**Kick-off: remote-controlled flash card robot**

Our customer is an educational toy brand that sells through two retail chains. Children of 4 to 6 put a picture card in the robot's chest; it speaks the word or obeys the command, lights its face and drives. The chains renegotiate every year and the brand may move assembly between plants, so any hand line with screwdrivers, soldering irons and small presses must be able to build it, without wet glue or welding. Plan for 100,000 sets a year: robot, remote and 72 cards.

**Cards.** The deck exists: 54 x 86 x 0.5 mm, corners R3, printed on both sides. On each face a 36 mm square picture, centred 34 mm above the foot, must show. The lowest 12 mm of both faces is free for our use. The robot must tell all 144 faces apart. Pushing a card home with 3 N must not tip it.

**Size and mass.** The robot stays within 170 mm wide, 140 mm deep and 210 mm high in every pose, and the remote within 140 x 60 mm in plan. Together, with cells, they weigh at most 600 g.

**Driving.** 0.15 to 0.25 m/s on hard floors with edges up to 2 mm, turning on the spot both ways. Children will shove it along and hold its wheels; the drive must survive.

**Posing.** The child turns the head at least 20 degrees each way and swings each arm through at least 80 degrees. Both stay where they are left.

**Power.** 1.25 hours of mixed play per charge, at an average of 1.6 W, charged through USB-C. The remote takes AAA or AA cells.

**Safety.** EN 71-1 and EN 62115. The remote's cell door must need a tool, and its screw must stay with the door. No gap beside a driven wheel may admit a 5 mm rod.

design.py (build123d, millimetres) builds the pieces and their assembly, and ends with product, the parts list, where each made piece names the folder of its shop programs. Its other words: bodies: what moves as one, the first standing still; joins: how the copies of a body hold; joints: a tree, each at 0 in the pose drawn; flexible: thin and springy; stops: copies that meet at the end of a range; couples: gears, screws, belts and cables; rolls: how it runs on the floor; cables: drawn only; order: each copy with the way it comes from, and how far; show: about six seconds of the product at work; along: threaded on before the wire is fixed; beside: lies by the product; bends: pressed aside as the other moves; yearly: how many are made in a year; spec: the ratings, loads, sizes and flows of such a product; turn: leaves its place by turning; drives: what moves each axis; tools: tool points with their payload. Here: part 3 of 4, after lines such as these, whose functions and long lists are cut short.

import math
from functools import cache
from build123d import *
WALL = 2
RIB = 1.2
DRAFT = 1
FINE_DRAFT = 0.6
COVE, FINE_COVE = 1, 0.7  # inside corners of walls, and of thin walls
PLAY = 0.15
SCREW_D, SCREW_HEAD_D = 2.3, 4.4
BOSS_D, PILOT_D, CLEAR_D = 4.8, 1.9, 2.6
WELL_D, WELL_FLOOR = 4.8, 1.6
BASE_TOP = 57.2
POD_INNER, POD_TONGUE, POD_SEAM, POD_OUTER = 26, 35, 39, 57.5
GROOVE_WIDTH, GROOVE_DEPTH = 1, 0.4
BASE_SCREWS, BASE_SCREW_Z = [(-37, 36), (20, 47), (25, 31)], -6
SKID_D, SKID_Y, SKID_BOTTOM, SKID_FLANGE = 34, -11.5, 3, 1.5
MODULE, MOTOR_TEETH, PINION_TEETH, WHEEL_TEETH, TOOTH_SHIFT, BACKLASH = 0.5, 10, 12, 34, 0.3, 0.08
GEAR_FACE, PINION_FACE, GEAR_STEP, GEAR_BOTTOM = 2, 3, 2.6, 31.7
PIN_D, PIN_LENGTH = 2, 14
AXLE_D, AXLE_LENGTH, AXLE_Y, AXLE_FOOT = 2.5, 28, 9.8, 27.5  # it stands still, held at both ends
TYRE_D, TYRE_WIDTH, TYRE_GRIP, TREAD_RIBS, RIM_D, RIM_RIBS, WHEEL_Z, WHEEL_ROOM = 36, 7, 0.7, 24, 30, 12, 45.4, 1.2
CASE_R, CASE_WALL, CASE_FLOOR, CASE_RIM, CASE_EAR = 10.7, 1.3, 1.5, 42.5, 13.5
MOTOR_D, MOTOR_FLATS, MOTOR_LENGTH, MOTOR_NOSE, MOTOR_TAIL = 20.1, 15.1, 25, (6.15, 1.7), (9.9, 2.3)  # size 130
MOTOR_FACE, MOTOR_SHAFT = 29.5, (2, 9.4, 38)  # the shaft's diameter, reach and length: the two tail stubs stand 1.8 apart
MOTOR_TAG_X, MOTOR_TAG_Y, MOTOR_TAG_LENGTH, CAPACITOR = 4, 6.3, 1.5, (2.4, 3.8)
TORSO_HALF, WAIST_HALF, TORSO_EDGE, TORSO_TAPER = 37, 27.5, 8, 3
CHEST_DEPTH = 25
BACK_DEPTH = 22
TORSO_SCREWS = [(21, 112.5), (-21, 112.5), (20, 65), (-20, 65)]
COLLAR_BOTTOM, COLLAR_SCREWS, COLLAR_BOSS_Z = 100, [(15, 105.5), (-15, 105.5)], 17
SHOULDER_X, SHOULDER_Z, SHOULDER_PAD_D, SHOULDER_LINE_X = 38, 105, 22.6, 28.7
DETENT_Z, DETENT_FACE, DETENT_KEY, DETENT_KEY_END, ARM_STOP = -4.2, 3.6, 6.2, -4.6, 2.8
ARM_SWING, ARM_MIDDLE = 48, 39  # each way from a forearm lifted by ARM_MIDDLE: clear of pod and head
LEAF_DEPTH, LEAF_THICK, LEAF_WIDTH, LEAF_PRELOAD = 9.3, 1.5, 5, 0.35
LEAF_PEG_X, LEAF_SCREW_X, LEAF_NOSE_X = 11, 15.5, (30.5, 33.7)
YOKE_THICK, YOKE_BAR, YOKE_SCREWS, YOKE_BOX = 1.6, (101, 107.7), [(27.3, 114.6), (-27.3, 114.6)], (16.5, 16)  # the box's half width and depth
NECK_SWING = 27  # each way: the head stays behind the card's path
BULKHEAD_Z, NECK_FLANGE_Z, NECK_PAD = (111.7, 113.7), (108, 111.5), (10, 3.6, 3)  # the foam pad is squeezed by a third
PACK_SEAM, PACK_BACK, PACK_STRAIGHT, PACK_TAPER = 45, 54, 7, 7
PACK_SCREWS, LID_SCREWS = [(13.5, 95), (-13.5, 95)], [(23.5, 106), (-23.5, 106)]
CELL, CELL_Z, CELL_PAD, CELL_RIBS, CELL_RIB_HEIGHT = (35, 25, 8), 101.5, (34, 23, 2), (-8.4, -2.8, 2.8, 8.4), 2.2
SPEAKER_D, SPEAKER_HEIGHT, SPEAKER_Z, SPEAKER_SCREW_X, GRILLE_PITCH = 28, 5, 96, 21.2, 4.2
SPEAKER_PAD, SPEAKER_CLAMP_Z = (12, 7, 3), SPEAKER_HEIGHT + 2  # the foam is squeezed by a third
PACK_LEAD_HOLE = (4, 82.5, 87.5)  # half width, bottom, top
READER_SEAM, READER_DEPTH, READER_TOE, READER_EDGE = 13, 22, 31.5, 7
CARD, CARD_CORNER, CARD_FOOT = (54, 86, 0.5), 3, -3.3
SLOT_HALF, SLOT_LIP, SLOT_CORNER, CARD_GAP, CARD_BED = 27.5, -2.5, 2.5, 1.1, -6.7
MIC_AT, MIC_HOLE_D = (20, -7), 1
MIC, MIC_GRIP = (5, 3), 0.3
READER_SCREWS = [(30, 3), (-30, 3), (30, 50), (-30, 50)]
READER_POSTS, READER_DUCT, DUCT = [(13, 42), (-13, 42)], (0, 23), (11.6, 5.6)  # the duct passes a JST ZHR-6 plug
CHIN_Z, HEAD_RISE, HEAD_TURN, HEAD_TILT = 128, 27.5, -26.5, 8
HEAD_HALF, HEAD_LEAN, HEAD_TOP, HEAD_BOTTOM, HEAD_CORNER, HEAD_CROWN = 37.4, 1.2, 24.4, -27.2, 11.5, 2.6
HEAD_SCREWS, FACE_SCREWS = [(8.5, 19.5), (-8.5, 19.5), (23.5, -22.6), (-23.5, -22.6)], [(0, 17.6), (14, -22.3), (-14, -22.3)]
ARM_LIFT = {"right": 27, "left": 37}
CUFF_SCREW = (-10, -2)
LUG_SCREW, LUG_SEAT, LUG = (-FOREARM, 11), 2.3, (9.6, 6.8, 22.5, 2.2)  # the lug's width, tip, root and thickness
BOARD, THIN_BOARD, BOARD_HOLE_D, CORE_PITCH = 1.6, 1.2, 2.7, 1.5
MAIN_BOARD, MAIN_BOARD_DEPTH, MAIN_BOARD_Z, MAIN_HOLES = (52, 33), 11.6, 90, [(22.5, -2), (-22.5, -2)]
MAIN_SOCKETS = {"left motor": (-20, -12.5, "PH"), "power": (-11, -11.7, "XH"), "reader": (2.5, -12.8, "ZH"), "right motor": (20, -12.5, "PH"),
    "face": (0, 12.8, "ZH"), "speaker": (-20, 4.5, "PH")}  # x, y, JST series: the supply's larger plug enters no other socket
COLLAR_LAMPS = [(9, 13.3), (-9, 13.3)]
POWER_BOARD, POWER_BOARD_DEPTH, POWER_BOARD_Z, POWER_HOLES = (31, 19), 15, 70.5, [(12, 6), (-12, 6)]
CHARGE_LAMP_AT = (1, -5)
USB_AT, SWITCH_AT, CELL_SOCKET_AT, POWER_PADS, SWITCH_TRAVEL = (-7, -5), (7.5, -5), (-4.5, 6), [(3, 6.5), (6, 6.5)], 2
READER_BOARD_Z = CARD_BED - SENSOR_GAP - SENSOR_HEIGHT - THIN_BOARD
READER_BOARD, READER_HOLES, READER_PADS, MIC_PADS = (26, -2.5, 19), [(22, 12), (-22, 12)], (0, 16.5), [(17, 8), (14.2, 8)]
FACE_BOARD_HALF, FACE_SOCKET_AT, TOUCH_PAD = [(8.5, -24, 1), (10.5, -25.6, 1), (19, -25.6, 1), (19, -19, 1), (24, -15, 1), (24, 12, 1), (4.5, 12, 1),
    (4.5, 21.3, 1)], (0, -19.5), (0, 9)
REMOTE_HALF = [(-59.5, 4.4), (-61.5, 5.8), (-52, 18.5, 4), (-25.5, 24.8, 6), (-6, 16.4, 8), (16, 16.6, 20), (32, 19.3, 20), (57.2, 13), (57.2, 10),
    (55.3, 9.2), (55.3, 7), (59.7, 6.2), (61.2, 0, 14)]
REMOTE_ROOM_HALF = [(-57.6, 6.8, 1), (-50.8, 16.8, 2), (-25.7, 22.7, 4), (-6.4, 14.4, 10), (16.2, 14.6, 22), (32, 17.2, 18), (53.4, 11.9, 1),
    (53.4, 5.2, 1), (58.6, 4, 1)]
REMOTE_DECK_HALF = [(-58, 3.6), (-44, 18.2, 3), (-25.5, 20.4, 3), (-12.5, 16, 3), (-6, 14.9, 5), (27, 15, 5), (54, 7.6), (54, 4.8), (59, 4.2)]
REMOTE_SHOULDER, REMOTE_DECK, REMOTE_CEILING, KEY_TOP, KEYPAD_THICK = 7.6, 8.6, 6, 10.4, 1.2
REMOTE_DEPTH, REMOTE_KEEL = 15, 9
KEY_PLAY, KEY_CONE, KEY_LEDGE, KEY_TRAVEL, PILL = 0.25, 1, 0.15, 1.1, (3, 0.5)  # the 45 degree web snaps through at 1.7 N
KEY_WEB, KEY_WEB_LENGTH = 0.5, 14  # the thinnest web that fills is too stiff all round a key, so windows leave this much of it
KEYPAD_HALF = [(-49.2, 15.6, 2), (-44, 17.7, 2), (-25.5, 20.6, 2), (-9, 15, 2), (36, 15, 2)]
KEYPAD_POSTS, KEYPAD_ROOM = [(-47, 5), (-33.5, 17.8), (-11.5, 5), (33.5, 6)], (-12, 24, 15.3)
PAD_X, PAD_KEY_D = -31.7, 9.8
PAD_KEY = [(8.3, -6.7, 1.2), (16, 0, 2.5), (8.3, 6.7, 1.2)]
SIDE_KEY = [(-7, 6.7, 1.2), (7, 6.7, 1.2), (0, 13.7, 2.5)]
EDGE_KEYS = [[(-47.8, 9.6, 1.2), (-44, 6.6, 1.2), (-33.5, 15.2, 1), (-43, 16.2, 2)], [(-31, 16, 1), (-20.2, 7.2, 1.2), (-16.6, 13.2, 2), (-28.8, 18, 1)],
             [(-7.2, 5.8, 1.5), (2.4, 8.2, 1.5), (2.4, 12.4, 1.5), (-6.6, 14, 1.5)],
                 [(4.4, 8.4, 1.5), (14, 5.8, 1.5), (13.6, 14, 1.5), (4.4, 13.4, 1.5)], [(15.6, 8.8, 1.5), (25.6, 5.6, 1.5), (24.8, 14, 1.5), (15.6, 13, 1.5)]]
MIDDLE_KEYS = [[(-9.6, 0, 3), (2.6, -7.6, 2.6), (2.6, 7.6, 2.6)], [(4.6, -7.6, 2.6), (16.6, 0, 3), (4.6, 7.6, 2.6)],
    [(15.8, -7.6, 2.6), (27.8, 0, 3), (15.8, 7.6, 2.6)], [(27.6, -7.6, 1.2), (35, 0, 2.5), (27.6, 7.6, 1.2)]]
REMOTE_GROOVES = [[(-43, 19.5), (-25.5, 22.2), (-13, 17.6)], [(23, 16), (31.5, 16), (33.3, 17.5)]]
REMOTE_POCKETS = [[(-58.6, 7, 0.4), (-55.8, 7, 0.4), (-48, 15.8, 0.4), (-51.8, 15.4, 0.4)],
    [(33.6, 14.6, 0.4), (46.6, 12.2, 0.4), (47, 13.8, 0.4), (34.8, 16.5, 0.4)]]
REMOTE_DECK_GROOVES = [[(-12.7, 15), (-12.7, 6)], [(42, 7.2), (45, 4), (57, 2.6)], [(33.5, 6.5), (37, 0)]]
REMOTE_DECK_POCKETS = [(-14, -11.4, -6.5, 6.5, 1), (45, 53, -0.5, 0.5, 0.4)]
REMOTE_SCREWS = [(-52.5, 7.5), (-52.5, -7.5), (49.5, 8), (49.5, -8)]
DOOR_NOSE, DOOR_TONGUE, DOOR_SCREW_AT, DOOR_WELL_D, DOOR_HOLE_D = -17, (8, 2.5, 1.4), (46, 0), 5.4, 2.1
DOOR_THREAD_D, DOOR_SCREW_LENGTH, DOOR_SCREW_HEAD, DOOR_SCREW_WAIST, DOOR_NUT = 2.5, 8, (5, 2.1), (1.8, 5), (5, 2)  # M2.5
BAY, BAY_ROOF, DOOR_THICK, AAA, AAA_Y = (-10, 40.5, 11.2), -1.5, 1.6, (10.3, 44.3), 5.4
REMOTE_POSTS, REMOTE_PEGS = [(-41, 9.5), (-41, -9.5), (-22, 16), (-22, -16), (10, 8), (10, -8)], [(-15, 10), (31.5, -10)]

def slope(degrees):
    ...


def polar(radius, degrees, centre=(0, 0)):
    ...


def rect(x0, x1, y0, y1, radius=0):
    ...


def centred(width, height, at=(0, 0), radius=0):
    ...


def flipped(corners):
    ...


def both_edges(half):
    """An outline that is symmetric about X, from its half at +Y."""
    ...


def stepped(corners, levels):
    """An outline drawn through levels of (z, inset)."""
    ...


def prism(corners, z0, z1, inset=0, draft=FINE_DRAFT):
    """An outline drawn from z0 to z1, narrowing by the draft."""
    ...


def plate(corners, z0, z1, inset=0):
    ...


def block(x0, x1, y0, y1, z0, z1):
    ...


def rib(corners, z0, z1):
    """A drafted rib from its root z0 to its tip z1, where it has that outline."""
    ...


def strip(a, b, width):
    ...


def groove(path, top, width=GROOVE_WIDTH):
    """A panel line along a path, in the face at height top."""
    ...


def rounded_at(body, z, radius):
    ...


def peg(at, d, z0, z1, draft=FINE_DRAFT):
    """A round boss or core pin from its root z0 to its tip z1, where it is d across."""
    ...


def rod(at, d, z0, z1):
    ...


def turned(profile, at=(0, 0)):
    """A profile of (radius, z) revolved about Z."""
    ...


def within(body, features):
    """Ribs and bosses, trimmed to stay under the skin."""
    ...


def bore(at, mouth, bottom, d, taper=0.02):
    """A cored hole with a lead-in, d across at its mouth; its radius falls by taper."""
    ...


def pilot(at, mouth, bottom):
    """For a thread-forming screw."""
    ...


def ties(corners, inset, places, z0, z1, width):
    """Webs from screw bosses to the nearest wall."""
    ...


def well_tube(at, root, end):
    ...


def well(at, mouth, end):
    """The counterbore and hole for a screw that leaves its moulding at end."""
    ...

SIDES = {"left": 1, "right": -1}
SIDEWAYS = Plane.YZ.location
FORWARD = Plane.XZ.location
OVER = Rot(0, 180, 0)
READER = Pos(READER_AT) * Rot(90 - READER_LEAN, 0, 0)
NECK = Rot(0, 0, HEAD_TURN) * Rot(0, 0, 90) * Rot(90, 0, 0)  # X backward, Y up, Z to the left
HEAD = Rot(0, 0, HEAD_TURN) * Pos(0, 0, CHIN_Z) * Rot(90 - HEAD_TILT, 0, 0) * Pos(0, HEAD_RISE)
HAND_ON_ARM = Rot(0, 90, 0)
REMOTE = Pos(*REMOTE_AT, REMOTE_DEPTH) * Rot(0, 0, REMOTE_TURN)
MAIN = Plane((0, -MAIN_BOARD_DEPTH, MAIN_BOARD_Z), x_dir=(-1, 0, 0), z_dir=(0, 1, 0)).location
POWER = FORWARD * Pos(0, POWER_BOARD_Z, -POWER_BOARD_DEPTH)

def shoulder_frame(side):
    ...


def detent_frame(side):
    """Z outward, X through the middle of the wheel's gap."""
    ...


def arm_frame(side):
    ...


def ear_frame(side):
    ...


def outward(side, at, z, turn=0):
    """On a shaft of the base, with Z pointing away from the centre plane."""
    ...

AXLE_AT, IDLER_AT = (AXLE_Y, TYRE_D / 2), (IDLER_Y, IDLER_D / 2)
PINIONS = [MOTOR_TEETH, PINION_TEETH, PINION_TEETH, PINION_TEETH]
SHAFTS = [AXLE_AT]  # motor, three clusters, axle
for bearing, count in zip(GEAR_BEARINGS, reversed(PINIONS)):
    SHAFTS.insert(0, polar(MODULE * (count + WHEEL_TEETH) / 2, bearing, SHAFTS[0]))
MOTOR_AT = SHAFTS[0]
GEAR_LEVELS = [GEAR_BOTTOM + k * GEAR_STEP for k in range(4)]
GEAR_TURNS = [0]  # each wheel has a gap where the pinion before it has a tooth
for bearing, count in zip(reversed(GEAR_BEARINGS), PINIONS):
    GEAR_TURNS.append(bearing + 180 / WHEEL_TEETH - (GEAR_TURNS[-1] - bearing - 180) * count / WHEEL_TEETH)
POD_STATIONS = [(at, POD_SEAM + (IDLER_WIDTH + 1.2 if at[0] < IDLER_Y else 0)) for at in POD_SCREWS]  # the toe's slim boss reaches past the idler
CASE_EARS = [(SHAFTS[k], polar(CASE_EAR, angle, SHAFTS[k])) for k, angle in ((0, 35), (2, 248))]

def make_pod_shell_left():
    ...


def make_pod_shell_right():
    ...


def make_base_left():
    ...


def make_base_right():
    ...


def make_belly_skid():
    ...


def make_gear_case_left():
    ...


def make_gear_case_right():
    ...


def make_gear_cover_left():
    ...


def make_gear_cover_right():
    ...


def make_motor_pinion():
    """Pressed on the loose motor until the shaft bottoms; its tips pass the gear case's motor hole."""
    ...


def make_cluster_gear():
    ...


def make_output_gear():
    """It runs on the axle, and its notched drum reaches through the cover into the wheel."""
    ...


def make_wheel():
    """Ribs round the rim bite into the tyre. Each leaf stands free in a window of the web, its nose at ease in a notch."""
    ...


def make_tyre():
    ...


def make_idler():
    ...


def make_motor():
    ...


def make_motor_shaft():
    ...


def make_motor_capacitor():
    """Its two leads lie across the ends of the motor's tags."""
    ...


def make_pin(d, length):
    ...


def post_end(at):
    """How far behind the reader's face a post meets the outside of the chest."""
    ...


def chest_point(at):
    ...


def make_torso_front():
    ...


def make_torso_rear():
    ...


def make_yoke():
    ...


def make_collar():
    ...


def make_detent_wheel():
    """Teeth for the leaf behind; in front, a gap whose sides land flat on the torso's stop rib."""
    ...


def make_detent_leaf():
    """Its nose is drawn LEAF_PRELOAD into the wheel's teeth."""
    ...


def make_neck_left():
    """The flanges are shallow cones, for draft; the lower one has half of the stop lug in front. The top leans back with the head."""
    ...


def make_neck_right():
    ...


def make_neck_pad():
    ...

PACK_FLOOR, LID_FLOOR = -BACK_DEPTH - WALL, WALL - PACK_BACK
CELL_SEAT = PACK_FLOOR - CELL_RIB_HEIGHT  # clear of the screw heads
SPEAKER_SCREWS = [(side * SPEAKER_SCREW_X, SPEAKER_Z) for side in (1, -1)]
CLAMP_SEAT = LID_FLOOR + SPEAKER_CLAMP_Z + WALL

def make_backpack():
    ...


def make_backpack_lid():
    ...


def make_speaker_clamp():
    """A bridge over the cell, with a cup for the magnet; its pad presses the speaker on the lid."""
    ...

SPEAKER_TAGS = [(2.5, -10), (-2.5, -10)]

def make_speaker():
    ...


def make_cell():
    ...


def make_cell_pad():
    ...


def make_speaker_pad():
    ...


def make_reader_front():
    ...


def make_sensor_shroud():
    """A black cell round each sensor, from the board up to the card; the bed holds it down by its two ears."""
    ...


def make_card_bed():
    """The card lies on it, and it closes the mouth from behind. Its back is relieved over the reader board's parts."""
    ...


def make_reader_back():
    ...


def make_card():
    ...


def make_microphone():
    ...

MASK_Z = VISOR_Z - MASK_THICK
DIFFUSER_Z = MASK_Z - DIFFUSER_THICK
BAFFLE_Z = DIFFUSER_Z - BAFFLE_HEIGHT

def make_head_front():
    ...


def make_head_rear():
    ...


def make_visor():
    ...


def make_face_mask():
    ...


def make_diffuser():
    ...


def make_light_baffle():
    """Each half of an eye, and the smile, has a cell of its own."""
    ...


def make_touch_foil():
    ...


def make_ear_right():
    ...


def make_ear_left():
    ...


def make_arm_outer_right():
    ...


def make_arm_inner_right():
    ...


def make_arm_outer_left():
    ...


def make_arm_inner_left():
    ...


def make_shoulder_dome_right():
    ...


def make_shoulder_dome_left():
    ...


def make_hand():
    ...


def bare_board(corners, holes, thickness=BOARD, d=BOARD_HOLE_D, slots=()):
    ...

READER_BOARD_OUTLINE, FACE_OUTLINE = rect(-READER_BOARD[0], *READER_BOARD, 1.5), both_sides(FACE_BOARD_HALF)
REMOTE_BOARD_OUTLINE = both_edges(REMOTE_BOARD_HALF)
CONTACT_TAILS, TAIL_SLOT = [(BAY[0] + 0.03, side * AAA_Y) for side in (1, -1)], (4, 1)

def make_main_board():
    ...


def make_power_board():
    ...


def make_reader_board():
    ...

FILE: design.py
def make_face_board():
    return bare_board(FACE_OUTLINE, FACE_SCREWS)


def make_remote_board():
    return bare_board(REMOTE_BOARD_OUTLINE, REMOTE_PEGS, THIN_BOARD, 2.2, CONTACT_TAILS)


# JST PH and XH with two poles, ZH with six: length, width, socket height, mated height
CONNECTORS = {"PH": (5.9, 4.5, 6, 8), "XH": (7.4, 5.75, 7, 9.8), "ZH": (10.5, 3.5, 4.5, 6)}
PIN_ROW = {"PH": 0.55, "XH": 0.53, "ZH": 0.45}  # from the middle of the socket


def plug_body(series, z1, grip=0):
    length, width, _, _ = CONNECTORS[series]
    return block(0.5 - grip - length / 2, length / 2 + grip - 0.5, 0.5 - width / 2, width / 2 - 0.5, 1.2, z1) + block(-0.6, 0.6, -width / 2, 0, 2, z1)


def make_socket(series):
    length, width, height, _ = CONNECTORS[series]
    with BuildPart() as part:
        Box(length, width, height, align=(Align.CENTER, Align.CENTER, Align.MIN))
        add(plug_body(series, height + 1), mode=Mode.SUBTRACT)
    return part.part


def make_plug(series):
    with BuildPart() as part:
        add(plug_body(series, CONNECTORS[series][3], 0.015))
    return part.part


def make_charge_socket():
    """USB Type-C receptacle, upright."""
    with BuildPart() as part:
        add(plate(centred(8.94, 3.26, radius=1.5), 0, 6.9))
        add(plate(centred(8.34, 2.56, radius=1.2), 0.7, 7), mode=Mode.SUBTRACT)
        add(plate(centred(6.7, 0.7), 0.5, 5.2))
    return part.part


def make_switch():
    with BuildPart() as part:
        add(plate(centred(8.5, 3.7), 0, 3.5))
        add([plate(centred(4 + SWITCH_TRAVEL, 2.7), 1, 3), plate(centred(1.6 + SWITCH_TRAVEL, 1.6), 2.5, 5)], mode=Mode.SUBTRACT)
    return part.part


def make_switch_knob():
    with BuildPart() as part:
        add([plate(centred(4, 2.6), 1.05, 2.95), plate(centred(1.5, 1.5), 2.5, 8.5)])
    return part.part


def make_lamp():
    with BuildPart() as part:
        add([turned([(0, 0), (1.9, 0), (1.9, 1), (1.5, 1), (1.5, 5.16, 1.45), (0, 5.16)]), plate(centred(3, 0.5), -4, 0)])
    return part.part


def cross_recess(head):
    wing = plate([(-0.4, head - 1.21), (0.4, head - 1.21), (1.2, head + 0.09), (-1.2, head + 0.09)], -0.25, 0.25)
    return [Rot(0, 0, turn) * Plane.XZ.location * wing for turn in (0, 90)]


def make_screw(length, head_d=SCREW_HEAD_D):
    with BuildPart() as part:
        add(turned([(0, -length), (0.25, -length), (SCREW_D / 2, 1.84 - length), (SCREW_D / 2, 0), (head_d / 2, 0),
             *([(head_d / 2, 0.5), (SCREW_HEAD_D / 2, 0.5)] if head_d > SCREW_HEAD_D else []), (SCREW_HEAD_D / 2, 1.1), (1.45, 1.91), (0, 1.91)]))
        add(cross_recess(1.91), mode=Mode.SUBTRACT)
    return part.part


# ---------------------------------------------------------------- remote
REMOTE_OUTLINE, REMOTE_ROOM = both_edges(REMOTE_HALF), both_edges(REMOTE_ROOM_HALF)
KEYS = [[(PAD_X + way * x, y, r) for x, y, r in PAD_KEY] for way in (1, -1)] + [[(PAD_X + x, way * y, r) for x, y, r in SIDE_KEY] for way in (1, -1)]
KEYS += EDGE_KEYS + [flipped(key) for key in EDGE_KEYS] + MIDDLE_KEYS
KEY_CENTRES = [(PAD_X, 0)] + [tuple(round(sum(c[k] for c in key) / len(key), 1) for k in (0, 1)) for key in KEYS]
KEYPAD_TOP = REMOTE_CEILING - KEY_CONE
KEYPAD_Z = KEYPAD_TOP - KEYPAD_THICK
KEY_UNDERSIDE, KEY_POCKET_INSET = REMOTE_CEILING - KEY_LEDGE, KEY_PLAY - KEY_CONE + KEY_WEB * math.sqrt(2) - KEY_LEDGE

REMOTE_BOARD_Z = KEYPAD_Z - THIN_BOARD
LAMP_AT = (-56.2, 0, REMOTE_BOARD_Z - 0.25)
AAA_Z, BAY_MIDDLE = BAY_ROOF - AAA[0] / 2 - 0.25, (BAY[0] + BAY[1]) / 2
BAY_OUTLINE = rect(BAY[0], BAY[1], -BAY[2], BAY[2], COVE)
DOOR_BOSS_D = DOOR_WELL_D + 2 * RIB
DOOR_OUTLINE = [(DOOR_NOSE, -6, 1.5), (BAY[0] - 1.2, -BAY[2] - 1.2, 2), (BAY[1] + 1.2, -BAY[2] - 1.2, 2), (BAY[1] + 1.2, -4.3, 0.5),
    (DOOR_SCREW_AT[0] + 4.3, -4.3, 3)]
DOOR_OUTLINE += flipped(DOOR_OUTLINE)
DOOR_SEAT = DOOR_SCREW_HEAD[1] + 0.2 + WELL_FLOOR - REMOTE_DEPTH
DOOR_LEDGE, NUT_Z = WALL + 1 - REMOTE_DEPTH, DOOR_SEAT - WELL_FLOOR + DOOR_SCREW_WAIST[1]


def key_shapes(*levels):
    """Every key's outline, drawn through levels of (z, inset)."""
    round_key = turned([(0, levels[0][0]), *((PAD_KEY_D / 2 - inset, z) for z, inset in levels), (0, levels[-1][0])], (PAD_X, 0))
    return [round_key] + [stepped(key, levels) for key in KEYS]


def hexagon(flats, at=(0, 0)):
    return [polar(flats / math.sqrt(3), angle, at) for angle in range(0, 360, 60)]


def remote_body(way, inset=0):
    if way > 0:
        if inset:
            return prism(REMOTE_ROOM, 0, REMOTE_CEILING + WALL - inset, inset - WALL, DRAFT)
        return stepped(REMOTE_OUTLINE, [(0, 0), (REMOTE_SHOULDER - 1.2, REMOTE_SHOULDER * slope(FINE_DRAFT)), (REMOTE_SHOULDER, 0.85)])
    if inset:
        return stepped(REMOTE_ROOM, [(0, inset - WALL), (-REMOTE_KEEL - 1, inset - WALL + 0.2), (inset - REMOTE_DEPTH, inset - 0.4)])
    return prism(REMOTE_OUTLINE, 0, -REMOTE_DEPTH) & stepped(REMOTE_ROOM, [(0, -4.6), (REMOTE_KEEL - REMOTE_DEPTH, -4.5), (-REMOTE_DEPTH, 0.3)])


def remote_room():
    """Ahead of the battery bay, a cove runs round the bottom's floor; the corners of the nose are round enough for it."""
    floor, end = WALL - REMOTE_DEPTH, BAY[0] + 4
    corners = [(x, y, max(radius, WALL + COVE) if x < end else radius) for x, y, radius in REMOTE_ROOM]
    room = stepped(corners, [(0, 0), (-REMOTE_KEEL - 1, 0.2), (floor, WALL - 0.4)])
    nose = (room & block(-70, end, -30, 30, -20, 0)).solid()
    roots = [edge for edge in nose.edges().filter_by_position(Axis.Z, floor - 0.01, floor + 0.01) if edge.center().X < end - 0.01]
    return [nose.fillet(COVE, roots), room & block(end, 70, -30, 30, -20, 0)]


def lamp_notch():
    return Plane.YZ * plate([(-1.65, -1), (1.65, -1), (1.6, LAMP_AT[2] + 1.6, 1.5), (-1.6, LAMP_AT[2] + 1.6, 1.5)], -62, -56.5)


def keypad_room(grow=0):
    """At the waist the wall is thinner, for the keypad's rim."""
    x0, x1, half = KEYPAD_ROOM
    return prism(rect(x0, x1, -half, half, 4), 0, REMOTE_CEILING + grow, -grow)


def make_remote_top():
    """Short posts hold the keypad's mat down; a hollow one keeps the door's nut in its pocket."""
    nut_top = NUT_Z + DOOR_NUT[1] + 0.05
    with BuildPart() as part:
        add([remote_body(1), prism(both_edges(REMOTE_DECK_HALF), REMOTE_SHOULDER - 0.2, REMOTE_DECK, 0, 25)])
        add([remote_body(1, WALL), keypad_room(), lamp_notch()], mode=Mode.SUBTRACT)
        add([*(peg(at, BOSS_D, REMOTE_CEILING + 0.5, -3) for at in REMOTE_SCREWS), peg(DOOR_SCREW_AT, BOSS_D, REMOTE_CEILING + 0.5, nut_top)])
        add([rod(at, 2, REMOTE_CEILING + 0.5, KEYPAD_TOP) for at in both_edges(KEYPAD_POSTS)])
        add([*key_shapes((REMOTE_CEILING - 0.5, 0), (REMOTE_DECK + 1, 0)), *(pilot(at, -3, REMOTE_CEILING - 0.5) for at in REMOTE_SCREWS),
             bore(DOOR_SCREW_AT, nut_top, REMOTE_CEILING - 0.5, DOOR_THREAD_D + 0.3, 0.12)], mode=Mode.SUBTRACT)
        add([groove(hand, top, 0.7) for paths, top in ((REMOTE_GROOVES, REMOTE_SHOULDER), (REMOTE_DECK_GROOVES, REMOTE_DECK)) for path in paths
             for hand in (path, flipped(path))], mode=Mode.SUBTRACT)
        add([plate(hand, REMOTE_SHOULDER - GROOVE_DEPTH, REMOTE_DECK) for pocket in REMOTE_POCKETS for hand in (pocket, flipped(pocket))], mode=Mode.SUBTRACT)
        add([plate(rect(*pocket), REMOTE_DECK - GROOVE_DEPTH, REMOTE_DECK + 1) for pocket in REMOTE_DECK_POCKETS], mode=Mode.SUBTRACT)
    return part.part


def battery_bay(grow=0):
    return rounded_at(prism(BAY_OUTLINE, -REMOTE_DEPTH + (0.5 if grow else -1), BAY_ROOF + grow, -0.15 - grow), BAY_ROOF + grow, FINE_COVE + grow)


def door_recess():
    """With the slot that the door's tongue swings through."""
    slot = rect(DOOR_NOSE - PLAY, DOOR_NOSE + 4.4, -DOOR_TONGUE[0] / 2 - 0.2, DOOR_TONGUE[0] / 2 + 0.2)
    return [plate(DOOR_OUTLINE, -REMOTE_DEPTH - 1, DOOR_THICK - REMOTE_DEPTH, -PLAY), plate(slot, 1 - REMOTE_DEPTH, DOOR_LEDGE + 0.5),
        rod(DOOR_SCREW_AT, DOOR_BOSS_D + 0.4, -REMOTE_DEPTH, DOOR_SEAT)]


def make_remote_bottom():
    floor, pocket_top = WALL - REMOTE_DEPTH, NUT_Z + DOOR_NUT[1] + 0.8
    with BuildPart() as part:
        add(remote_body(-1))
        add(remote_room(), mode=Mode.SUBTRACT)
        add([battery_bay(1.4), plate(DOOR_OUTLINE, floor - 0.5, DOOR_LEDGE, -1.2), *(well_tube(at, floor - 0.5, -3) for at in REMOTE_SCREWS)])
        add(within(remote_body(-1, WALL / 2), ties(REMOTE_ROOM, -0.8, REMOTE_SCREWS, floor - 0.5, -3, 5)))
        add([peg(DOOR_SCREW_AT, DOOR_BOSS_D + 0.4 + 2 * RIB, floor - 0.5, DOOR_SEAT + 1.4), peg(DOOR_SCREW_AT, 8.4, DOOR_SEAT + 1, pocket_top)])
        add([peg(at, 3.4, BAY_ROOF + 0.5 if at[0] > BAY[0] else floor - 0.5, REMOTE_BOARD_Z) for at in REMOTE_POSTS + REMOTE_PEGS])
        add([rod(at, 2, REMOTE_BOARD_Z - 1, KEYPAD_TOP + 0.3) for at in REMOTE_PEGS])
        add([battery_bay(), *door_recess(), *(well(at, -REMOTE_DEPTH - 1, -3) for at in REMOTE_SCREWS)], mode=Mode.SUBTRACT)
        add([plate(hexagon(DOOR_NUT[0] + 0.2, DOOR_SCREW_AT), NUT_Z, pocket_top + 1), bore(DOOR_SCREW_AT, DOOR_SEAT, NUT_Z + 1, DOOR_THREAD_D + 0.4, 0.05)],
             mode=Mode.SUBTRACT)
        add([block(x - 0.5, x + 0.5, y - 1.5, y + 1.5, BAY_ROOF - 1, 1) for x in (BAY[0] + 0.6, BAY[1] - 0.6) for y in (AAA_Y, -AAA_Y)], mode=Mode.SUBTRACT)
    return part.part


def make_battery_door():
    """A tongue hooks over the ledge at the nose; the hole at the tail is smaller than the screw's thread, and keeps it."""
    width, reach, thick = DOOR_TONGUE
    hook, head_seat = DOOR_LEDGE + 0.1, DOOR_SEAT - WELL_FLOOR
    with BuildPart() as part:
        add([plate(DOOR_OUTLINE, -REMOTE_DEPTH, DOOR_THICK - REMOTE_DEPTH), rod(DOOR_SCREW_AT, DOOR_BOSS_D, 1 - REMOTE_DEPTH, DOOR_SEAT)])
        add([rib(rect(x, x + RIB, -9, 9), 1 - REMOTE_DEPTH, AAA_Z - AAA[0] / 2 - 0.25) for x in (BAY_MIDDLE - 14, BAY_MIDDLE + 14)])
        add([block(DOOR_NOSE, DOOR_NOSE + thick, -width / 2, width / 2, 1 - REMOTE_DEPTH, hook + thick),
             plate(rect(DOOR_NOSE - reach, DOOR_NOSE + thick, -width / 2, width / 2), hook, hook + thick)])
        add([peg(DOOR_SCREW_AT, DOOR_WELL_D, -REMOTE_DEPTH - 1, head_seat), bore(DOOR_SCREW_AT, head_seat, DOOR_SEAT + 1, DOOR_HOLE_D)], mode=Mode.SUBTRACT)
    return part.part


def make_door_screw():
    """Driven once through the door, it turns freely there on its waist."""
    (head_d, head), (waist_d, waist), thread = DOOR_SCREW_HEAD, DOOR_SCREW_WAIST, DOOR_THREAD_D / 2
    with BuildPart() as part:
        add(turned([(0, -DOOR_SCREW_LENGTH), (thread - 0.3, -DOOR_SCREW_LENGTH), (thread, 0.3 - DOOR_SCREW_LENGTH), (thread, -waist), (waist_d / 2, -waist),
             (waist_d / 2, 0), (head_d / 2, 0), (head_d / 2, 1.3), (1.6, head), (0, head)]))
        add(cross_recess(head), mode=Mode.SUBTRACT)
    return part.part


def make_door_nut():
    flats, height = DOOR_NUT
    corner = flats / math.sqrt(3)
    with BuildPart() as part:
        add(plate(hexagon(flats), 0, height))
        add(turned([(0, 0), (flats / 2 - 0.1, 0), (corner + 0.05, 0.31), (corner + 0.05, height - 0.31), (flats / 2 - 0.1, height), (0, height)]), mode=Mode.INTERSECT)
        add(rod((0, 0), DOOR_THREAD_D, -1, height + 1), mode=Mode.SUBTRACT)
    return part.part


def web_bands(corners):
    """Where a key's web is left standing: across the middle of each side."""
    width = KEY_WEB_LENGTH / len(corners)
    sides = [(Vector(a[:2]), Vector(b[:2])) for a, b in zip(corners, corners[1:] + corners[:1])]
    ends = [[tuple((a + b) / 2 + (b - a).normalized() * (way * width / 2)) for way in (-1, 1)] for a, b in sides]
    return [plate(strip(a, b, 3 * KEY_CONE), KEYPAD_Z, REMOTE_CEILING) for a, b in ends]


def make_keypad():
    """Each key stands on a cone, which lets its carbon pill down on the board; the cone's windows vent the pocket."""
    crown = KEY_PLAY + (KEY_TOP - REMOTE_CEILING) * slope(2 * DRAFT)
    cones = key_shapes((KEYPAD_TOP - 0.5, KEY_PLAY - KEY_CONE), (KEYPAD_TOP, KEY_PLAY - KEY_CONE), (REMOTE_CEILING, KEY_PLAY))
    pockets = key_shapes((KEYPAD_Z - 1, KEY_POCKET_INSET), (KEYPAD_TOP - KEY_LEDGE, KEY_POCKET_INSET), (KEY_UNDERSIDE, KEY_POCKET_INSET + KEY_CONE))
    with BuildPart() as part:
        add(plate(both_edges(KEYPAD_HALF), KEYPAD_Z, KEYPAD_TOP))
        add([*key_shapes((KEYPAD_Z - 1, KEY_POCKET_INSET), (KEYPAD_TOP + 1, KEY_POCKET_INSET)), *(rod(at, 2.2, 0, 9) for at in REMOTE_PEGS)], mode=Mode.SUBTRACT)
        add([web for cone, pocket, corners in zip(cones, pockets, [centred(PAD_KEY_D, PAD_KEY_D, (PAD_X, 0)), *KEYS])
             for web in within(cone - pocket, web_bands(corners))])
        add([rounded_at(key, KEY_TOP, 0.4) for key in key_shapes((KEY_UNDERSIDE, KEY_PLAY), (REMOTE_CEILING, KEY_PLAY), (KEY_TOP, crown))])
        add([rod(at, PILL[0], KEYPAD_Z + KEY_TRAVEL + PILL[1], REMOTE_CEILING) for at in KEY_CENTRES])
    return part.part


def make_carbon_pill():
    with BuildPart() as part:
        Cylinder(PILL[0] / 2, PILL[1], align=(Align.CENTER, Align.CENTER, Align.MIN))
    return part.part


def make_aaa_cell():
    radius, length = AAA[0] / 2, AAA[1]
    with BuildPart() as part:
        add(turned([(0, 0), (radius - 0.4, 0), (radius, 0.5), (radius, length - 1.7), (radius - 0.4, length - 1.2), (1.85, length - 1.2),
             (1.85, length), (0, length)]))
    return part.part


def make_contact(poles, tail):
    """A plate with a dimple for plus or a conical spring for minus; its barbed tails press into the bay's roof."""
    spring = BAY[1] - BAY[0] - AAA[1] - 1.4 + 0.2
    ys = [0] if len(poles) == 1 else [AAA_Y, -AAA_Y]
    with BuildPart() as part:
        add([block(min(ys) - 4, max(ys) + 4, -4, 4, 0.1, 0.5), *(block(y - 1.5, y + 1.5, 3, tail, 0.1, 0.5) for y in ys),
             *(block(y - 1.5, y + 1.5, BAY_ROOF - AAA_Z, BAY_ROOF + 1.3 - AAA_Z, 0.085, 1.115) for y in ys)])
        add([turned([(0, 0.4), (2, 0.4), (1.2, 1.4), (0, 1.4)] if pole == "+" else [(3.1, 0.4), (3.5, 0.4), (1.9, spring), (1.5, spring)], (y, 0))
             for pole, y in zip(poles, ys)])
    return part.part


# ---------------------------------------------------------------- where the screws and small parts sit
def seated(frame, points, z, way=1):
    """Screws whose heads bear at height z, on the side that way points to."""
    return [frame * Pos(*at, z) * Rot(0, 90 - 90 * way, 0) for at in points]


def spot(frame, *point):
    return [round(v, 3) for v in (frame * Pos(*point)).position]


def heading(frame, *way):
    return [round(v, 4) for v in ((frame * Pos(*way)).position - frame.position).normalized()]


SCREWS = {
    "base": seated(SIDEWAYS, BASE_SCREWS, BASE_SCREW_Z + WELL_FLOOR),
    "torso": seated(FORWARD, TORSO_SCREWS, -WELL_FLOOR, -1),
    "collar": seated(FORWARD, COLLAR_SCREWS, COLLAR_BOSS_Z - WELL_FLOOR, -1),
    "leaves": seated(FORWARD, [(side * LEAF_SCREW_X, SHOULDER_Z) for side in (1, -1)], -LEAF_DEPTH - LEAF_THICK, -1),
    "yoke": seated(FORWARD, YOKE_SCREWS, -LEAF_DEPTH, -1),
    "main board": seated(MAIN, MAIN_HOLES, BOARD),
    "backpack": seated(FORWARD, PACK_SCREWS, PACK_FLOOR, -1),
    "lid": seated(FORWARD, LID_SCREWS, -PACK_SEAM - WELL_FLOOR, -1),
    "reader": seated(READER, READER_SCREWS, -READER_SEAM - WELL_FLOOR, -1),
    "reader board": seated(READER, READER_HOLES, READER_BOARD_Z + THIN_BOARD),
    "reader posts": [seated(READER, [at], -post_end(at) - 2.8, -1)[0] for at in READER_POSTS],
    "head": seated(HEAD, HEAD_SCREWS, -WELL_FLOOR, -1),
    "face": seated(HEAD, FACE_SCREWS, BAFFLE_Z - BOARD, -1),
    "speaker": seated(FORWARD, SPEAKER_SCREWS, CLAMP_SEAT - WALL, -1),
    "remote": seated(REMOTE, REMOTE_SCREWS, -3 - WELL_FLOOR, -1),
}
for name, side in SIDES.items():
    SCREWS[f"{name} pod"] = [seated(SIDEWAYS, [at], side * (end + WELL_FLOOR), side)[0] for at, end in POD_STATIONS]
    SCREWS[f"{name} gears"] = seated(SIDEWAYS, [at for _, at in CASE_EARS], side * (CASE_RIM + CASE_FLOOR), side)
    SCREWS[f"{name} arm"] = seated(arm_frame(name), [CUFF_SCREW], side * WELL_FLOOR, side) + seated(arm_frame(name), [LUG_SCREW], side * LUG_SEAT, side)
    SCREWS[f"{name} detent"] = seated(detent_frame(name), [(0, 0)], DETENT_KEY_END - WELL_FLOOR, -1)
SHORT_SCREWS = {"power board": seated(POWER, POWER_HOLES, THIN_BOARD)}
SOCKETS = {name: MAIN * Pos(x, y - PIN_ROW[series], BOARD) for name, (x, y, series) in MAIN_SOCKETS.items()}
SOCKETS["cell"] = POWER * Pos(*CELL_SOCKET_AT, THIN_BOARD) * Rot(0, 0, 180) * Pos(0, -PIN_ROW["PH"])
SOCKETS["head"] = HEAD * Pos(*FACE_SOCKET_AT, BAFFLE_Z - BOARD) * OVER * Pos(0, -PIN_ROW["ZH"])
POWER_LEADS, SIGNAL_LEADS = ["left motor", "right motor", "speaker", "cell"], ["reader", "face", "head"]
ON_TAGS = Pos(0, MOTOR_TAG_Y, -MOTOR_LENGTH - MOTOR_TAG_LENGTH - 0.24) * Rot(0, 90, 0)
SWITCH = POWER * Pos(*SWITCH_AT) * OVER
SPEAKER = FORWARD * Pos(0, SPEAKER_Z, LID_FLOOR)
CELL_PLACE = FORWARD * Pos(0, CELL_Z, CELL_SEAT - CELL_PAD[2]) * OVER
MIC_PLACE = READER * Pos(*MIC_AT, -WALL - 0.4)
NOSE_END, TAIL_END = (REMOTE * Plane((x, 0, AAA_Z), x_dir=(0, way, 0), z_dir=(way, 0, 0)).location for x, way in ((BAY[0], 1), (BAY[1], -1)))

if __name__ == "__main__":
    screw, short_screw, flange_screw, pin, lamp = make_screw(8), make_screw(6), make_screw(6, 8), make_pin(PIN_D, PIN_LENGTH), make_lamp()
    motor, motor_shaft, pinion, cluster, output_gear = make_motor(), make_motor_shaft(), make_motor_pinion(), make_cluster_gear(), make_output_gear()
    axle, wheel, tyre, idler, capacitor = make_pin(AXLE_D, AXLE_LENGTH), make_wheel(), make_tyre(), make_idler(), make_motor_capacitor()
    hand, detent_wheel, leaf, aaa_cell, pill = make_hand(), make_detent_wheel(), make_detent_leaf(), make_aaa_cell(), make_carbon_pill()
    power_socket, power_plug, signal_socket, signal_plug = make_socket("PH"), make_plug("PH"), make_socket("ZH"), make_plug("ZH")
    assembly = Compound(children=[
        SIDEWAYS * make_base_left(),  # Base left-1
        SIDEWAYS * make_base_right(),  # Base right-1
        SIDEWAYS * make_pod_shell_left(),  # Pod shell left-1
        SIDEWAYS * make_pod_shell_right(),  # Pod shell right-1
        Pos(0, SKID_Y, 0) * make_belly_skid(),  # Belly skid-1
        SIDEWAYS * make_gear_case_left(),  # Gear case left-1
        SIDEWAYS * make_gear_case_right(),  # Gear case right-1
        SIDEWAYS * make_gear_cover_left(),  # Gear cover left-1
        SIDEWAYS * make_gear_cover_right(),  # Gear cover right-1
        *[outward(side, MOTOR_AT, MOTOR_FACE) * motor for side in SIDES],  # Motor
        *[outward(side, MOTOR_AT, MOTOR_FACE) * motor_shaft for side in SIDES],  # Motor shaft
        *[outward(side, MOTOR_AT, MOTOR_FACE) * ON_TAGS * capacitor for side in SIDES],  # Motor capacitor
        *[outward(side, MOTOR_AT, GEAR_BOTTOM - 0.2, GEAR_TURNS[0]) * pinion for side in SIDES],  # Motor pinion
        *[outward(side, SHAFTS[k + 1], GEAR_LEVELS[k], GEAR_TURNS[k + 1]) * cluster for side in SIDES for k in range(3)],  # Cluster gear
        *[outward(side, AXLE_AT, GEAR_LEVELS[3], GEAR_TURNS[4]) * output_gear for side in SIDES],  # Output gear
        *[outward(side, at, z) * pin for side in SIDES for at, z in [*((shaft, MOTOR_FACE) for shaft in SHAFTS[1:4]), (IDLER_AT, POD_SEAM - 4)]],  # Pin
        *[outward(side, AXLE_AT, AXLE_FOOT) * axle for side in SIDES],  # Axle
        *[outward(side, AXLE_AT, WHEEL_Z, GEAR_TURNS[4]) * wheel for side in SIDES],  # Wheel
        *[outward(side, AXLE_AT, WHEEL_Z, 180 / TREAD_RIBS) * tyre for side in SIDES],  # Tyre
        *[outward(side, IDLER_AT, POD_SEAM + 0.3) * idler for side in SIDES],  # Idler
        FORWARD * make_torso_front(),  # Torso front-1
        FORWARD * make_torso_rear(),  # Torso rear-1
        FORWARD * make_collar(),  # Collar-1
        FORWARD * make_yoke(),  # Yoke-1
        *[FORWARD * Pos(0, SHOULDER_Z, -LEAF_DEPTH) * Rot(0, 0, turn) * leaf for turn in (0, 180)],  # Detent leaf
        MAIN * make_main_board(),  # Main board-1
        POWER * make_power_board(),  # Power board-1
        *[SOCKETS[lead] * power_socket for lead in POWER_LEADS],  # Power socket
        *[SOCKETS[lead] * power_plug for lead in POWER_LEADS],  # Power plug
        SOCKETS["power"] * make_socket("XH"),  # Supply socket-1
        SOCKETS["power"] * make_plug("XH"),  # Supply plug-1
        *[SOCKETS[lead] * signal_socket for lead in SIGNAL_LEADS],  # Signal socket
        *[SOCKETS[lead] * signal_plug for lead in SIGNAL_LEADS],  # Signal plug
        *[MAIN * Pos(*at, -4) * OVER * lamp for at in COLLAR_LAMPS],  # Collar lamp
        POWER * Pos(*CHARGE_LAMP_AT, -4) * OVER * Rot(0, 0, 90) * lamp,  # Charge lamp-1
        POWER * Pos(*USB_AT) * OVER * make_charge_socket(),  # Charge socket-1
        SWITCH * make_switch(),  # Switch-1
        SWITCH * Pos(-SWITCH_TRAVEL / 2, 0) * make_switch_knob(),  # Switch knob-1
        FORWARD * make_backpack(),  # Backpack-1
        FORWARD * make_backpack_lid(),  # Backpack lid-1
        FORWARD * Pos(0, CELL_Z, CELL_SEAT) * OVER * make_cell_pad(),  # Cell pad-1
        CELL_PLACE * make_cell(),  # Cell-1
        SPEAKER * make_speaker(),  # Speaker-1
        SPEAKER * Pos(0, 0, SPEAKER_CLAMP_Z) * OVER * make_speaker_pad(),  # Speaker pad-1
        SPEAKER * Pos(0, 0, SPEAKER_CLAMP_Z) * make_speaker_clamp(),  # Speaker clamp-1
        READER * make_reader_front(),  # Reader front-1
        READER * make_card_bed(),  # Card bed-1
        READER * make_sensor_shroud(),  # Sensor shroud-1
        READER * make_reader_back(),  # Reader back-1
        READER * Pos(0, 0, READER_BOARD_Z) * make_reader_board(),  # Reader board-1
        MIC_PLACE * make_microphone(),  # Microphone-1
        READER * Pos(0, CARD_FOOT + CARD[1] / 2, CARD_BED + 0.02) * make_card(),  # Card-1
        NECK * make_neck_left(),  # Neck left-1
        NECK * make_neck_right(),  # Neck right-1
        FORWARD * Pos(0, sum(NECK_FLANGE_Z) / 2, 1.7 - YOKE_BOX[1]) * make_neck_pad(),  # Neck pad-1
        HEAD * make_head_front(),  # Head front-1
        HEAD * make_head_rear(),  # Head rear-1
        HEAD * make_visor(),  # Visor-1
        HEAD * Pos(0, 0, MASK_Z) * make_face_mask(),  # Face mask-1
        HEAD * Pos(0, 0, DIFFUSER_Z) * make_diffuser(),  # Diffuser-1
        HEAD * Pos(0, 0, BAFFLE_Z) * make_light_baffle(),  # Light baffle-1
        HEAD * Pos(0, 0, BAFFLE_Z - BOARD) * make_face_board(),  # Face board-1
        HEAD * make_touch_foil(),  # Touch foil-1
        HEAD * ear_frame("left") * make_ear_left(),  # Ear left-1
        HEAD * ear_frame("right") * make_ear_right(),  # Ear right-1
        *[seated(HEAD * ear_frame(name), [(0, 0)], side * (WALL + 0.15), side)[0] * flange_screw for name, side in SIDES.items()],  # Flange screw
        arm_frame("left") * make_arm_outer_left(),  # Arm outer left-1
        arm_frame("left") * make_arm_inner_left(),  # Arm inner left-1
        arm_frame("right") * make_arm_outer_right(),  # Arm outer right-1
        arm_frame("right") * make_arm_inner_right(),  # Arm inner right-1
        shoulder_frame("left") * make_shoulder_dome_left(),  # Shoulder dome left-1
        shoulder_frame("right") * make_shoulder_dome_right(),  # Shoulder dome right-1
        *[detent_frame(side) * detent_wheel for side in SIDES],  # Detent wheel
        *[arm_frame(side) * HAND_ON_ARM * hand for side in SIDES],  # Hand
        REMOTE * make_remote_top(),  # Remote top-1
        REMOTE * make_remote_bottom(),  # Remote bottom-1
        REMOTE * make_battery_door(),  # Battery door-1
        seated(REMOTE, [DOOR_SCREW_AT], DOOR_SEAT - WELL_FLOOR, -1)[0] * make_door_screw(),  # Door screw-1
        REMOTE * Pos(*DOOR_SCREW_AT, NUT_Z) * make_door_nut(),  # Door nut-1
        REMOTE * make_keypad(),  # Keypad-1
        *[REMOTE * Pos(*at, KEYPAD_Z + KEY_TRAVEL) * pill for at in KEY_CENTRES],  # Carbon pill
        REMOTE * Pos(0, 0, REMOTE_BOARD_Z) * make_remote_board(),  # Remote board-1
        REMOTE * Pos(*LAMP_AT) * Rot(0, -90, 0) * Rot(0, 0, 90) * lamp,  # Remote lamp-1
        NOSE_END * Pos(AAA_Y, 0) * make_contact("+", REMOTE_BOARD_Z + THIN_BOARD - AAA_Z),  # Plus contact-1
        NOSE_END * Pos(-AAA_Y, 0) * make_contact("-", REMOTE_BOARD_Z + THIN_BOARD - AAA_Z),  # Minus contact-1
        TAIL_END * make_contact("+-", BAY_ROOF + 1.3 - AAA_Z),  # Bridge contact-1
        *[end * Pos(AAA_Y, 0, 1.4 + AAA[1]) * OVER * aaa_cell for end in (NOSE_END, TAIL_END)],  # Remote cell
        *[place * screw for places in SCREWS.values() for place in places],  # Screw
        *[place * short_screw for places in SHORT_SCREWS.values() for place in places],  # Short screw
    ])


# ---------------------------------------------------------------- the product
def screws(*stations):
    """The copies at these stations."""
    named = [(station, f"{piece}-{k + 1}") for piece, table in (("Screw", SCREWS), ("Short screw", SHORT_SCREWS))
        for k, station in enumerate(s for s, places in table.items() for _ in places)]
    return [copy for station, copy in named if station in stations]


def put(copies, way=None, travel=40):
    step = {"put": [copies] if isinstance(copies, str) else copies}
    return step | {"from": way, "travel": travel} if way else step

def drive_in(station, travel=45):
    return put(screws(station), heading((SCREWS | SHORT_SCREWS)[station][0], 0, 0, 1), travel)


def made(material, finish, *names):
    return {name: {"folder": name.lower().replace(" ", "_"), "material": material, "finish": finish} for name in names}


def bought(name, finish, grams, **more):
    return {"bought": name, "finish": finish, "grams": grams, **more}


def handed(*names):
    return [f"{name} {side}" for name in names for side in SIDES]


def lead(colour, d, *points):
    return {"d": d, "finish": f"{colour} plastic", "through": list(points)}


def via(point, way, frame=Pos(), body="base"):
    return [body, spot(frame, *point), heading(frame, *way)]


def at_plug(name, x=0):
    series = "ZH" if name in SIGNAL_LEADS else "PH" if name in POWER_LEADS else "XH"
    return via((x, 0, CONNECTORS[series][3]), (0, 0, -1), SOCKETS[name])


FRONT, REAR, UP, DOWN = [0, -1, 0], [0, 1, 0], [0, 0, 1], [0, 0, -1]
BEHIND_FACE, BEHIND_READER = heading(HEAD, 0, 0, -1), heading(READER, 0, 0, -1)
MOTOR_NAME, SWITCH_NAME = "brushed DC motor, size 130, knurled shaft, 3.7 V, 8000 rpm at 0.3 A, 0.9 A stall", "slide switch SS-12D00G5, 50 V 0.5 A"
POLES = (("red", 1), ("black", -1))

bodies = {
    "base": ["Base left-1"],
    "head": ["Neck left-1", "Neck right-1", "Head front-1", "Head rear-1", "Visor-1", "Face mask-1", "Diffuser-1", "Light baffle-1",
        "Face board-1", "Signal socket-3", "Signal plug-3", "Touch foil-1", "Ear left-1", "Ear right-1", "Flange screw-1", "Flange screw-2",
        *screws("head", "face")],
    "card": ["Card-1"],
    "switch knob": ["Switch knob-1"],
}
joints = [
    {"name": "neck", "type": "hinge", "on": "base", "moves": "head", "at": [0, 0, BULKHEAD_Z[1]], "axis": UP,
        "range": [-NECK_SWING - HEAD_TURN, NECK_SWING - HEAD_TURN], "holds_by": ["Neck pad-1", "Neck right-1"]},
    {"name": "card", "type": "slide", "on": "base", "moves": "card", "at": spot(READER, 0, CARD_FOOT, CARD_BED), "axis": heading(READER, 0, 1, 0),
        "range": [0, 68], "comes_out": True},
    {"name": "switch", "type": "slide", "on": "base", "moves": "switch knob", "at": spot(SWITCH, 0, 0, 2.5), "axis": heading(SWITCH, 1, 0, 0),
        "range": [0, SWITCH_TRAVEL], "holds_by": ["Switch knob-1", "Switch-1"]},
]
stops = [{"joint": "neck", "at": at, "between": [half, "Torso front-1"]} for at, half in zip(joints[0]["range"], ("Neck right-1", "Neck left-1"))]
stops += [{"joint": "card", "at": 0, "between": ["Card-1", "Reader front-1"]}] + [{"joint": "switch", "at": at,
    "between": ["Switch knob-1", "Switch-1"]} for at in (0, SWITCH_TRAVEL)]
joins = [["Touch foil-1", "Head rear-1", "glue"], ["Cell pad-1", "Backpack-1", "glue"], ["Cell-1", "Cell pad-1", "glue"],
    ["Speaker pad-1", "Speaker clamp-1", "glue"], ["Speaker-1", "Speaker pad-1", "glue"], ["Neck pad-1", "Yoke-1", "glue"],
    ["Microphone-1", "Reader front-1", "press"], ["Signal socket-3", "Face board-1", "solder"]]
joins += [[f"{name} contact-1", "Remote bottom-1", "press"] for name in ("Plus", "Minus", "Bridge")]
joins += [[part, "Main board-1", "solder"] for part in ("Power socket-1", "Power socket-2", "Power socket-3", "Supply socket-1", "Signal socket-1",
    "Signal socket-2", "Collar lamp-1", "Collar lamp-2")]
joins += [[part, "Power board-1", "solder"] for part in ("Power socket-4", "Charge socket-1", "Charge lamp-1", "Switch-1")] + [[part, "Remote board-1", "solder"]
    for part in ("Remote lamp-1", "Plus contact-1", "Minus contact-1")]
pills = [f"Carbon pill-{k + 1}" for k in range(len(KEY_CENTRES))]
joins += [["Keypad-1", pill, "overmould"] for pill in pills]
joins += [[f"{kind} plug-{k + 1}", f"{kind} socket-{k + 1}", "press"] for kind, leads in (("Power", POWER_LEADS), ("Supply", ["power"]), ("Signal", SIGNAL_LEADS))
    for k in range(len(leads))]
couples, drives, cables, arm_steps, base_steps, wheel_steps = [], [], [], [], [], []

for n, (name, side) in enumerate(SIDES.items(), 1):
    out, on_shaft = [side, 0, 0], lambda at, z: spot(SIDEWAYS, *at, side * z)
    clusters, pins = [f"Cluster gear-{3 * n - 2 + k}" for k in range(3)], [f"Pin-{4 * n - 3 + k}" for k in range(4)]
    train = [f"{name} motor", *(f"{name} gear {k}" for k in (1, 2, 3)), f"{name} wheel"]
    gears = [f"Motor pinion-{n}", *clusters, f"Output gear-{n}"]
    bodies |= {body: [gear] for body, gear in zip(train, gears)}
    bodies[train[0]] += [f"Motor shaft-{n}"]
    bodies[train[4]] += [f"Wheel-{n}", f"Tyre-{n}"]
    bodies[f"{name} idler"] = [f"Idler-{n}"]
    bodies[f"{name} arm"] = [f"Arm outer {name}-1", f"Arm inner {name}-1", f"Shoulder dome {name}-1", f"Hand-{n}", f"Detent wheel-{n}",
        *screws(f"{name} arm", f"{name} detent")]
    joints += [{"name": body, "type": "hinge", "on": "base", "moves": body, "at": on_shaft(at, z), "axis": [1, 0, 0]}
        for body, at, z in zip([*train, f"{name} idler"], [*SHAFTS, IDLER_AT], [MOTOR_FACE, *GEAR_LEVELS, POD_SEAM + 3])]
    swing = [ARM_MIDDLE - ARM_LIFT[name] + way * ARM_SWING for way in (-1, 1)]
    joints += [{"name": f"{name} shoulder", "type": "hinge", "on": "base", "moves": f"{name} arm", "at": [side * TORSO_HALF, 0, SHOULDER_Z],
        "axis": [-1, 0, 0], "range": swing, "holds_by": [f"Detent leaf-{n}", f"Detent wheel-{n}"]}]
    stops += [{"joint": f"{name} shoulder", "at": at, "between": [f"Detent wheel-{n}", "Torso front-1"]} for at in swing]
    couples += [{"follows": train[k], "drive": train[k + 1], "ratio": -WHEEL_TEETH / PINIONS[k], "between": gears[k:k + 2]} for k in (3, 2, 1, 0)]
    drives += [{"joint": train[4], "by": [f"Motor-{n}", f"Motor shaft-{n}"], "rated": 0.026, "peak": 0.045, "speed": 620, "brake": False}]
    joins += [[f"Motor pinion-{n}", f"Motor shaft-{n}", "press"], [f"Motor capacitor-{n}", f"Motor-{n}", "solder"], [f"Tyre-{n}", f"Wheel-{n}", "press"]]
    cables += [lead(colour, 0.9, via((side * (MOTOR_FACE - MOTOR_LENGTH - MOTOR_TAG_LENGTH - 0.45), MOTOR_AT[0] + pole * (MOTOR_TAG_X + 0.3),
        MOTOR_AT[1] + MOTOR_TAG_Y + 0.2), UP), via((side * 1.5, MOTOR_AT[0] + pole * 2.5, BASE_TOP), (side * 0.2, 0.1, 1)),
                    via((side * (11 + pole), 2 + pole, 70 - pole), (side, 0.3, 0.7)), at_plug(f"{name} motor", -side * pole)) for colour, pole in POLES]
    outside = heading(arm_frame(name), 0, 0, -side)
    arm_steps += [{"group": f"{name} arm", "steps": [
        put(f"Arm inner {name}-1"), put(f"Shoulder dome {name}-1", heading(arm_frame(name), 0, 1, -side * 0.45), 30), put(f"Hand-{n}", outside),
            put(f"Arm outer {name}-1", outside), drive_in(f"{name} arm"),
        put(f"Detent wheel-{n}", [-side, 0, 0], 20), drive_in(f"{name} detent", 20)]}]
    base_steps += [
        {"group": f"{name} motor", "steps": [put([f"Motor-{n}", f"Motor shaft-{n}"]), put(gears[0], out, 15), put(f"Motor capacitor-{n}", [-side, 0, 0], 10)]},
        {"group": f"{name} base", "steps": [put(f"Base {name}-1"), put(f"@{name} motor", out), put(f"Gear case {name}-1", out),
            put([*pins, f"Axle-{n}"], out), *(put(gear, out) for gear in gears[1:]), put(f"Gear cover {name}-1", out), drive_in(f"{name} gears")]}]
    wheel_steps += [{"group": f"{name} wheel", "steps": [put(f"Wheel-{n}"), put(f"Tyre-{n}", [-side, 0, 0], 20)]}, put(f"@{name} wheel", out),
        put(f"Idler-{n}", out), put(f"Pod shell {name}-1", out), drive_in(f"{name} pod")]

# Supply: the cell gives 3.7 V (0.7 A driving, 1.4 A for a moment) through its own protection, a 1.5 A resettable fuse and two transistors.
# The slide switch works their gates, and is the stop. Only while it is off does USB 5 V charge the cell, with 0.3 A, and light the charge lamp.
# On the main board 3.7 V feeds the motor driver (each motor limited to 0.43 A, by its own red and black pair, with 100 nF across its tags) and
# the bridged amplifier (speaker pair, 0.45 A). Its 3.3 V rail, 0.15 A, feeds controller, flash, radio and collar lamps, and by two six-core
# leads the reader board (sensors, microphone) and the face board (lamps, touch foil). For sleep, the reader's reset line cuts its load.
# The remote runs on 3 V, 20 mA, from two AAA cells whose contacts are soldered to its board; a transistor there blocks reversed cells.
# The power, speaker and touch leads lie in loops, so that the back and the back of the head can be laid aside.
lead_hole = sum(PACK_LEAD_HOLE[1:]) / 2
for colour, pole in POLES:
    cables += [
        lead(colour, 1, via((*POWER_PADS[pole < 0], THIN_BOARD), (0, 0, 1), POWER), via((15, 10 - pole, 82), (1, 0, 0.5)), via((25 - pole, 8 - pole, 91), UP),
             via((18, 5.5 - pole, 97 - pole), (-1, 0, 0)), via((10 + pole, 4, 88), DOWN), at_plug("power", -pole)),
        lead(colour, 1, via((-2 + pole * 0.8, -CELL_SEAT + CELL_PAD[2] + CELL[2] / 2, CELL_Z - CELL[1] / 2), DOWN),
            via((-2 + pole * 0.8, BACK_DEPTH + 2, lead_hole - 0.5), FRONT),
             via((-3.5 + pole, 5.8, lead_hole - 0.5), FRONT), at_plug("cell", -pole)),
        lead(colour, 0.8, via((*SPEAKER_TAGS[pole < 0], 3.4), (0, 0, 1), SPEAKER), via((-10, 42 + pole, 83), (-1, -0.3, 0)),
            via((-16, 36 + pole, 81.5), (0, -1, 0)),
             via((-4, 33 + pole, 80), (1, 0, 0)), via((2 + pole * 0.8, BACK_DEPTH + 1, lead_hole), FRONT), via((-6, 16, 90 + pole), (-1, 0, 0.4)),
             via((-14, 10, 94 + pole), FRONT), via((0, 7, 95 + pole), (1, 0, 0)), at_plug("speaker", -pole)),
        lead(colour, 0.6, via((pole * 0.9, -1, -MIC[1] - 0.5), (0, 0, -1), MIC_PLACE),
            via((MIC_AT[0] - 2 + pole, 0, READER_BOARD_Z - 2.6), (-0.3, 1, -0.1), READER), via((*MIC_PADS[pole < 0], READER_BOARD_Z), (0, 0.7, 0.7), READER)),
    ]
duct_x, duct_z = chest_point(READER_DUCT)
for n, colour in enumerate(("red", "black", "yellow", "green", "blue", "white")):
    wide, close = CORE_PITCH * (2.5 - n), 0.8 * (2.5 - n)
    cables += [
        lead(colour, 0.7, via((READER_PADS[0] + wide, READER_PADS[1], READER_BOARD_Z), (0, 0.6, -0.8), READER),
            via((READER_DUCT[0] + close, READER_DUCT[1], -READER_DEPTH), (0, 0, -1), READER),
             via((duct_x + close, 2 - CHEST_DEPTH, duct_z), (0, 1, -0.1)), via((wide - 2, -4, duct_z), REAR), at_plug("reader", -wide)),
        lead(colour, 0.7, via((-wide, 0, CONNECTORS["ZH"][3]), (0, 0, 1), SOCKETS["head"], "head"), via((close, 1, CHIN_Z - 2), DOWN, body="head"),
             via((close + 2, 3, BULKHEAD_Z[1] + 3), DOWN), via((close, 2, NECK_FLANGE_Z[0]), DOWN), at_plug("face", -wide)),
    ]
cables += [lead("yellow", 0.6, via((0, HEAD_TOP + HEAD_CROWN - WALL - 0.9, -6), (0, -1, 0), HEAD, "head"), via((0, 0, -17), (0, -1, 0), HEAD, "head"),
                via((0, -8, -7), (0, 0, 1), HEAD, "head"), via((0, 1, 1), (0, 1, 0.3), HEAD, "head"),
                    via((*TOUCH_PAD, BAFFLE_Z - BOARD), (0, 0, 1), HEAD, "head"))]
remote_up, remote_down = heading(REMOTE, 0, 0, 1), heading(REMOTE, 0, 0, -1)

product = {
    "name": "Flash card robot",
    "yearly": 100000,
    "pieces": {
        **made("ABS", "white plastic", *handed("Base", "Pod shell", "Neck", "Ear", "Arm outer", "Arm inner", "Shoulder dome"),
               "Belly skid", "Torso front", "Torso rear", "Reader front", "Card bed", "Reader back", "Head front", "Head rear", "Speaker clamp", "Yoke"),
        **made("ABS", "#7d7e80 plastic", "Hand", "Backpack", "Backpack lid", "Remote top", "Remote bottom", "Battery door"),
        **made("ABS", "#141416 plastic", "Face mask", "Light baffle", "Sensor shroud"),
        **made("PC", "#2f6488 plastic", "Collar"),
        **made("PC", "#46463c clear", "Visor"),
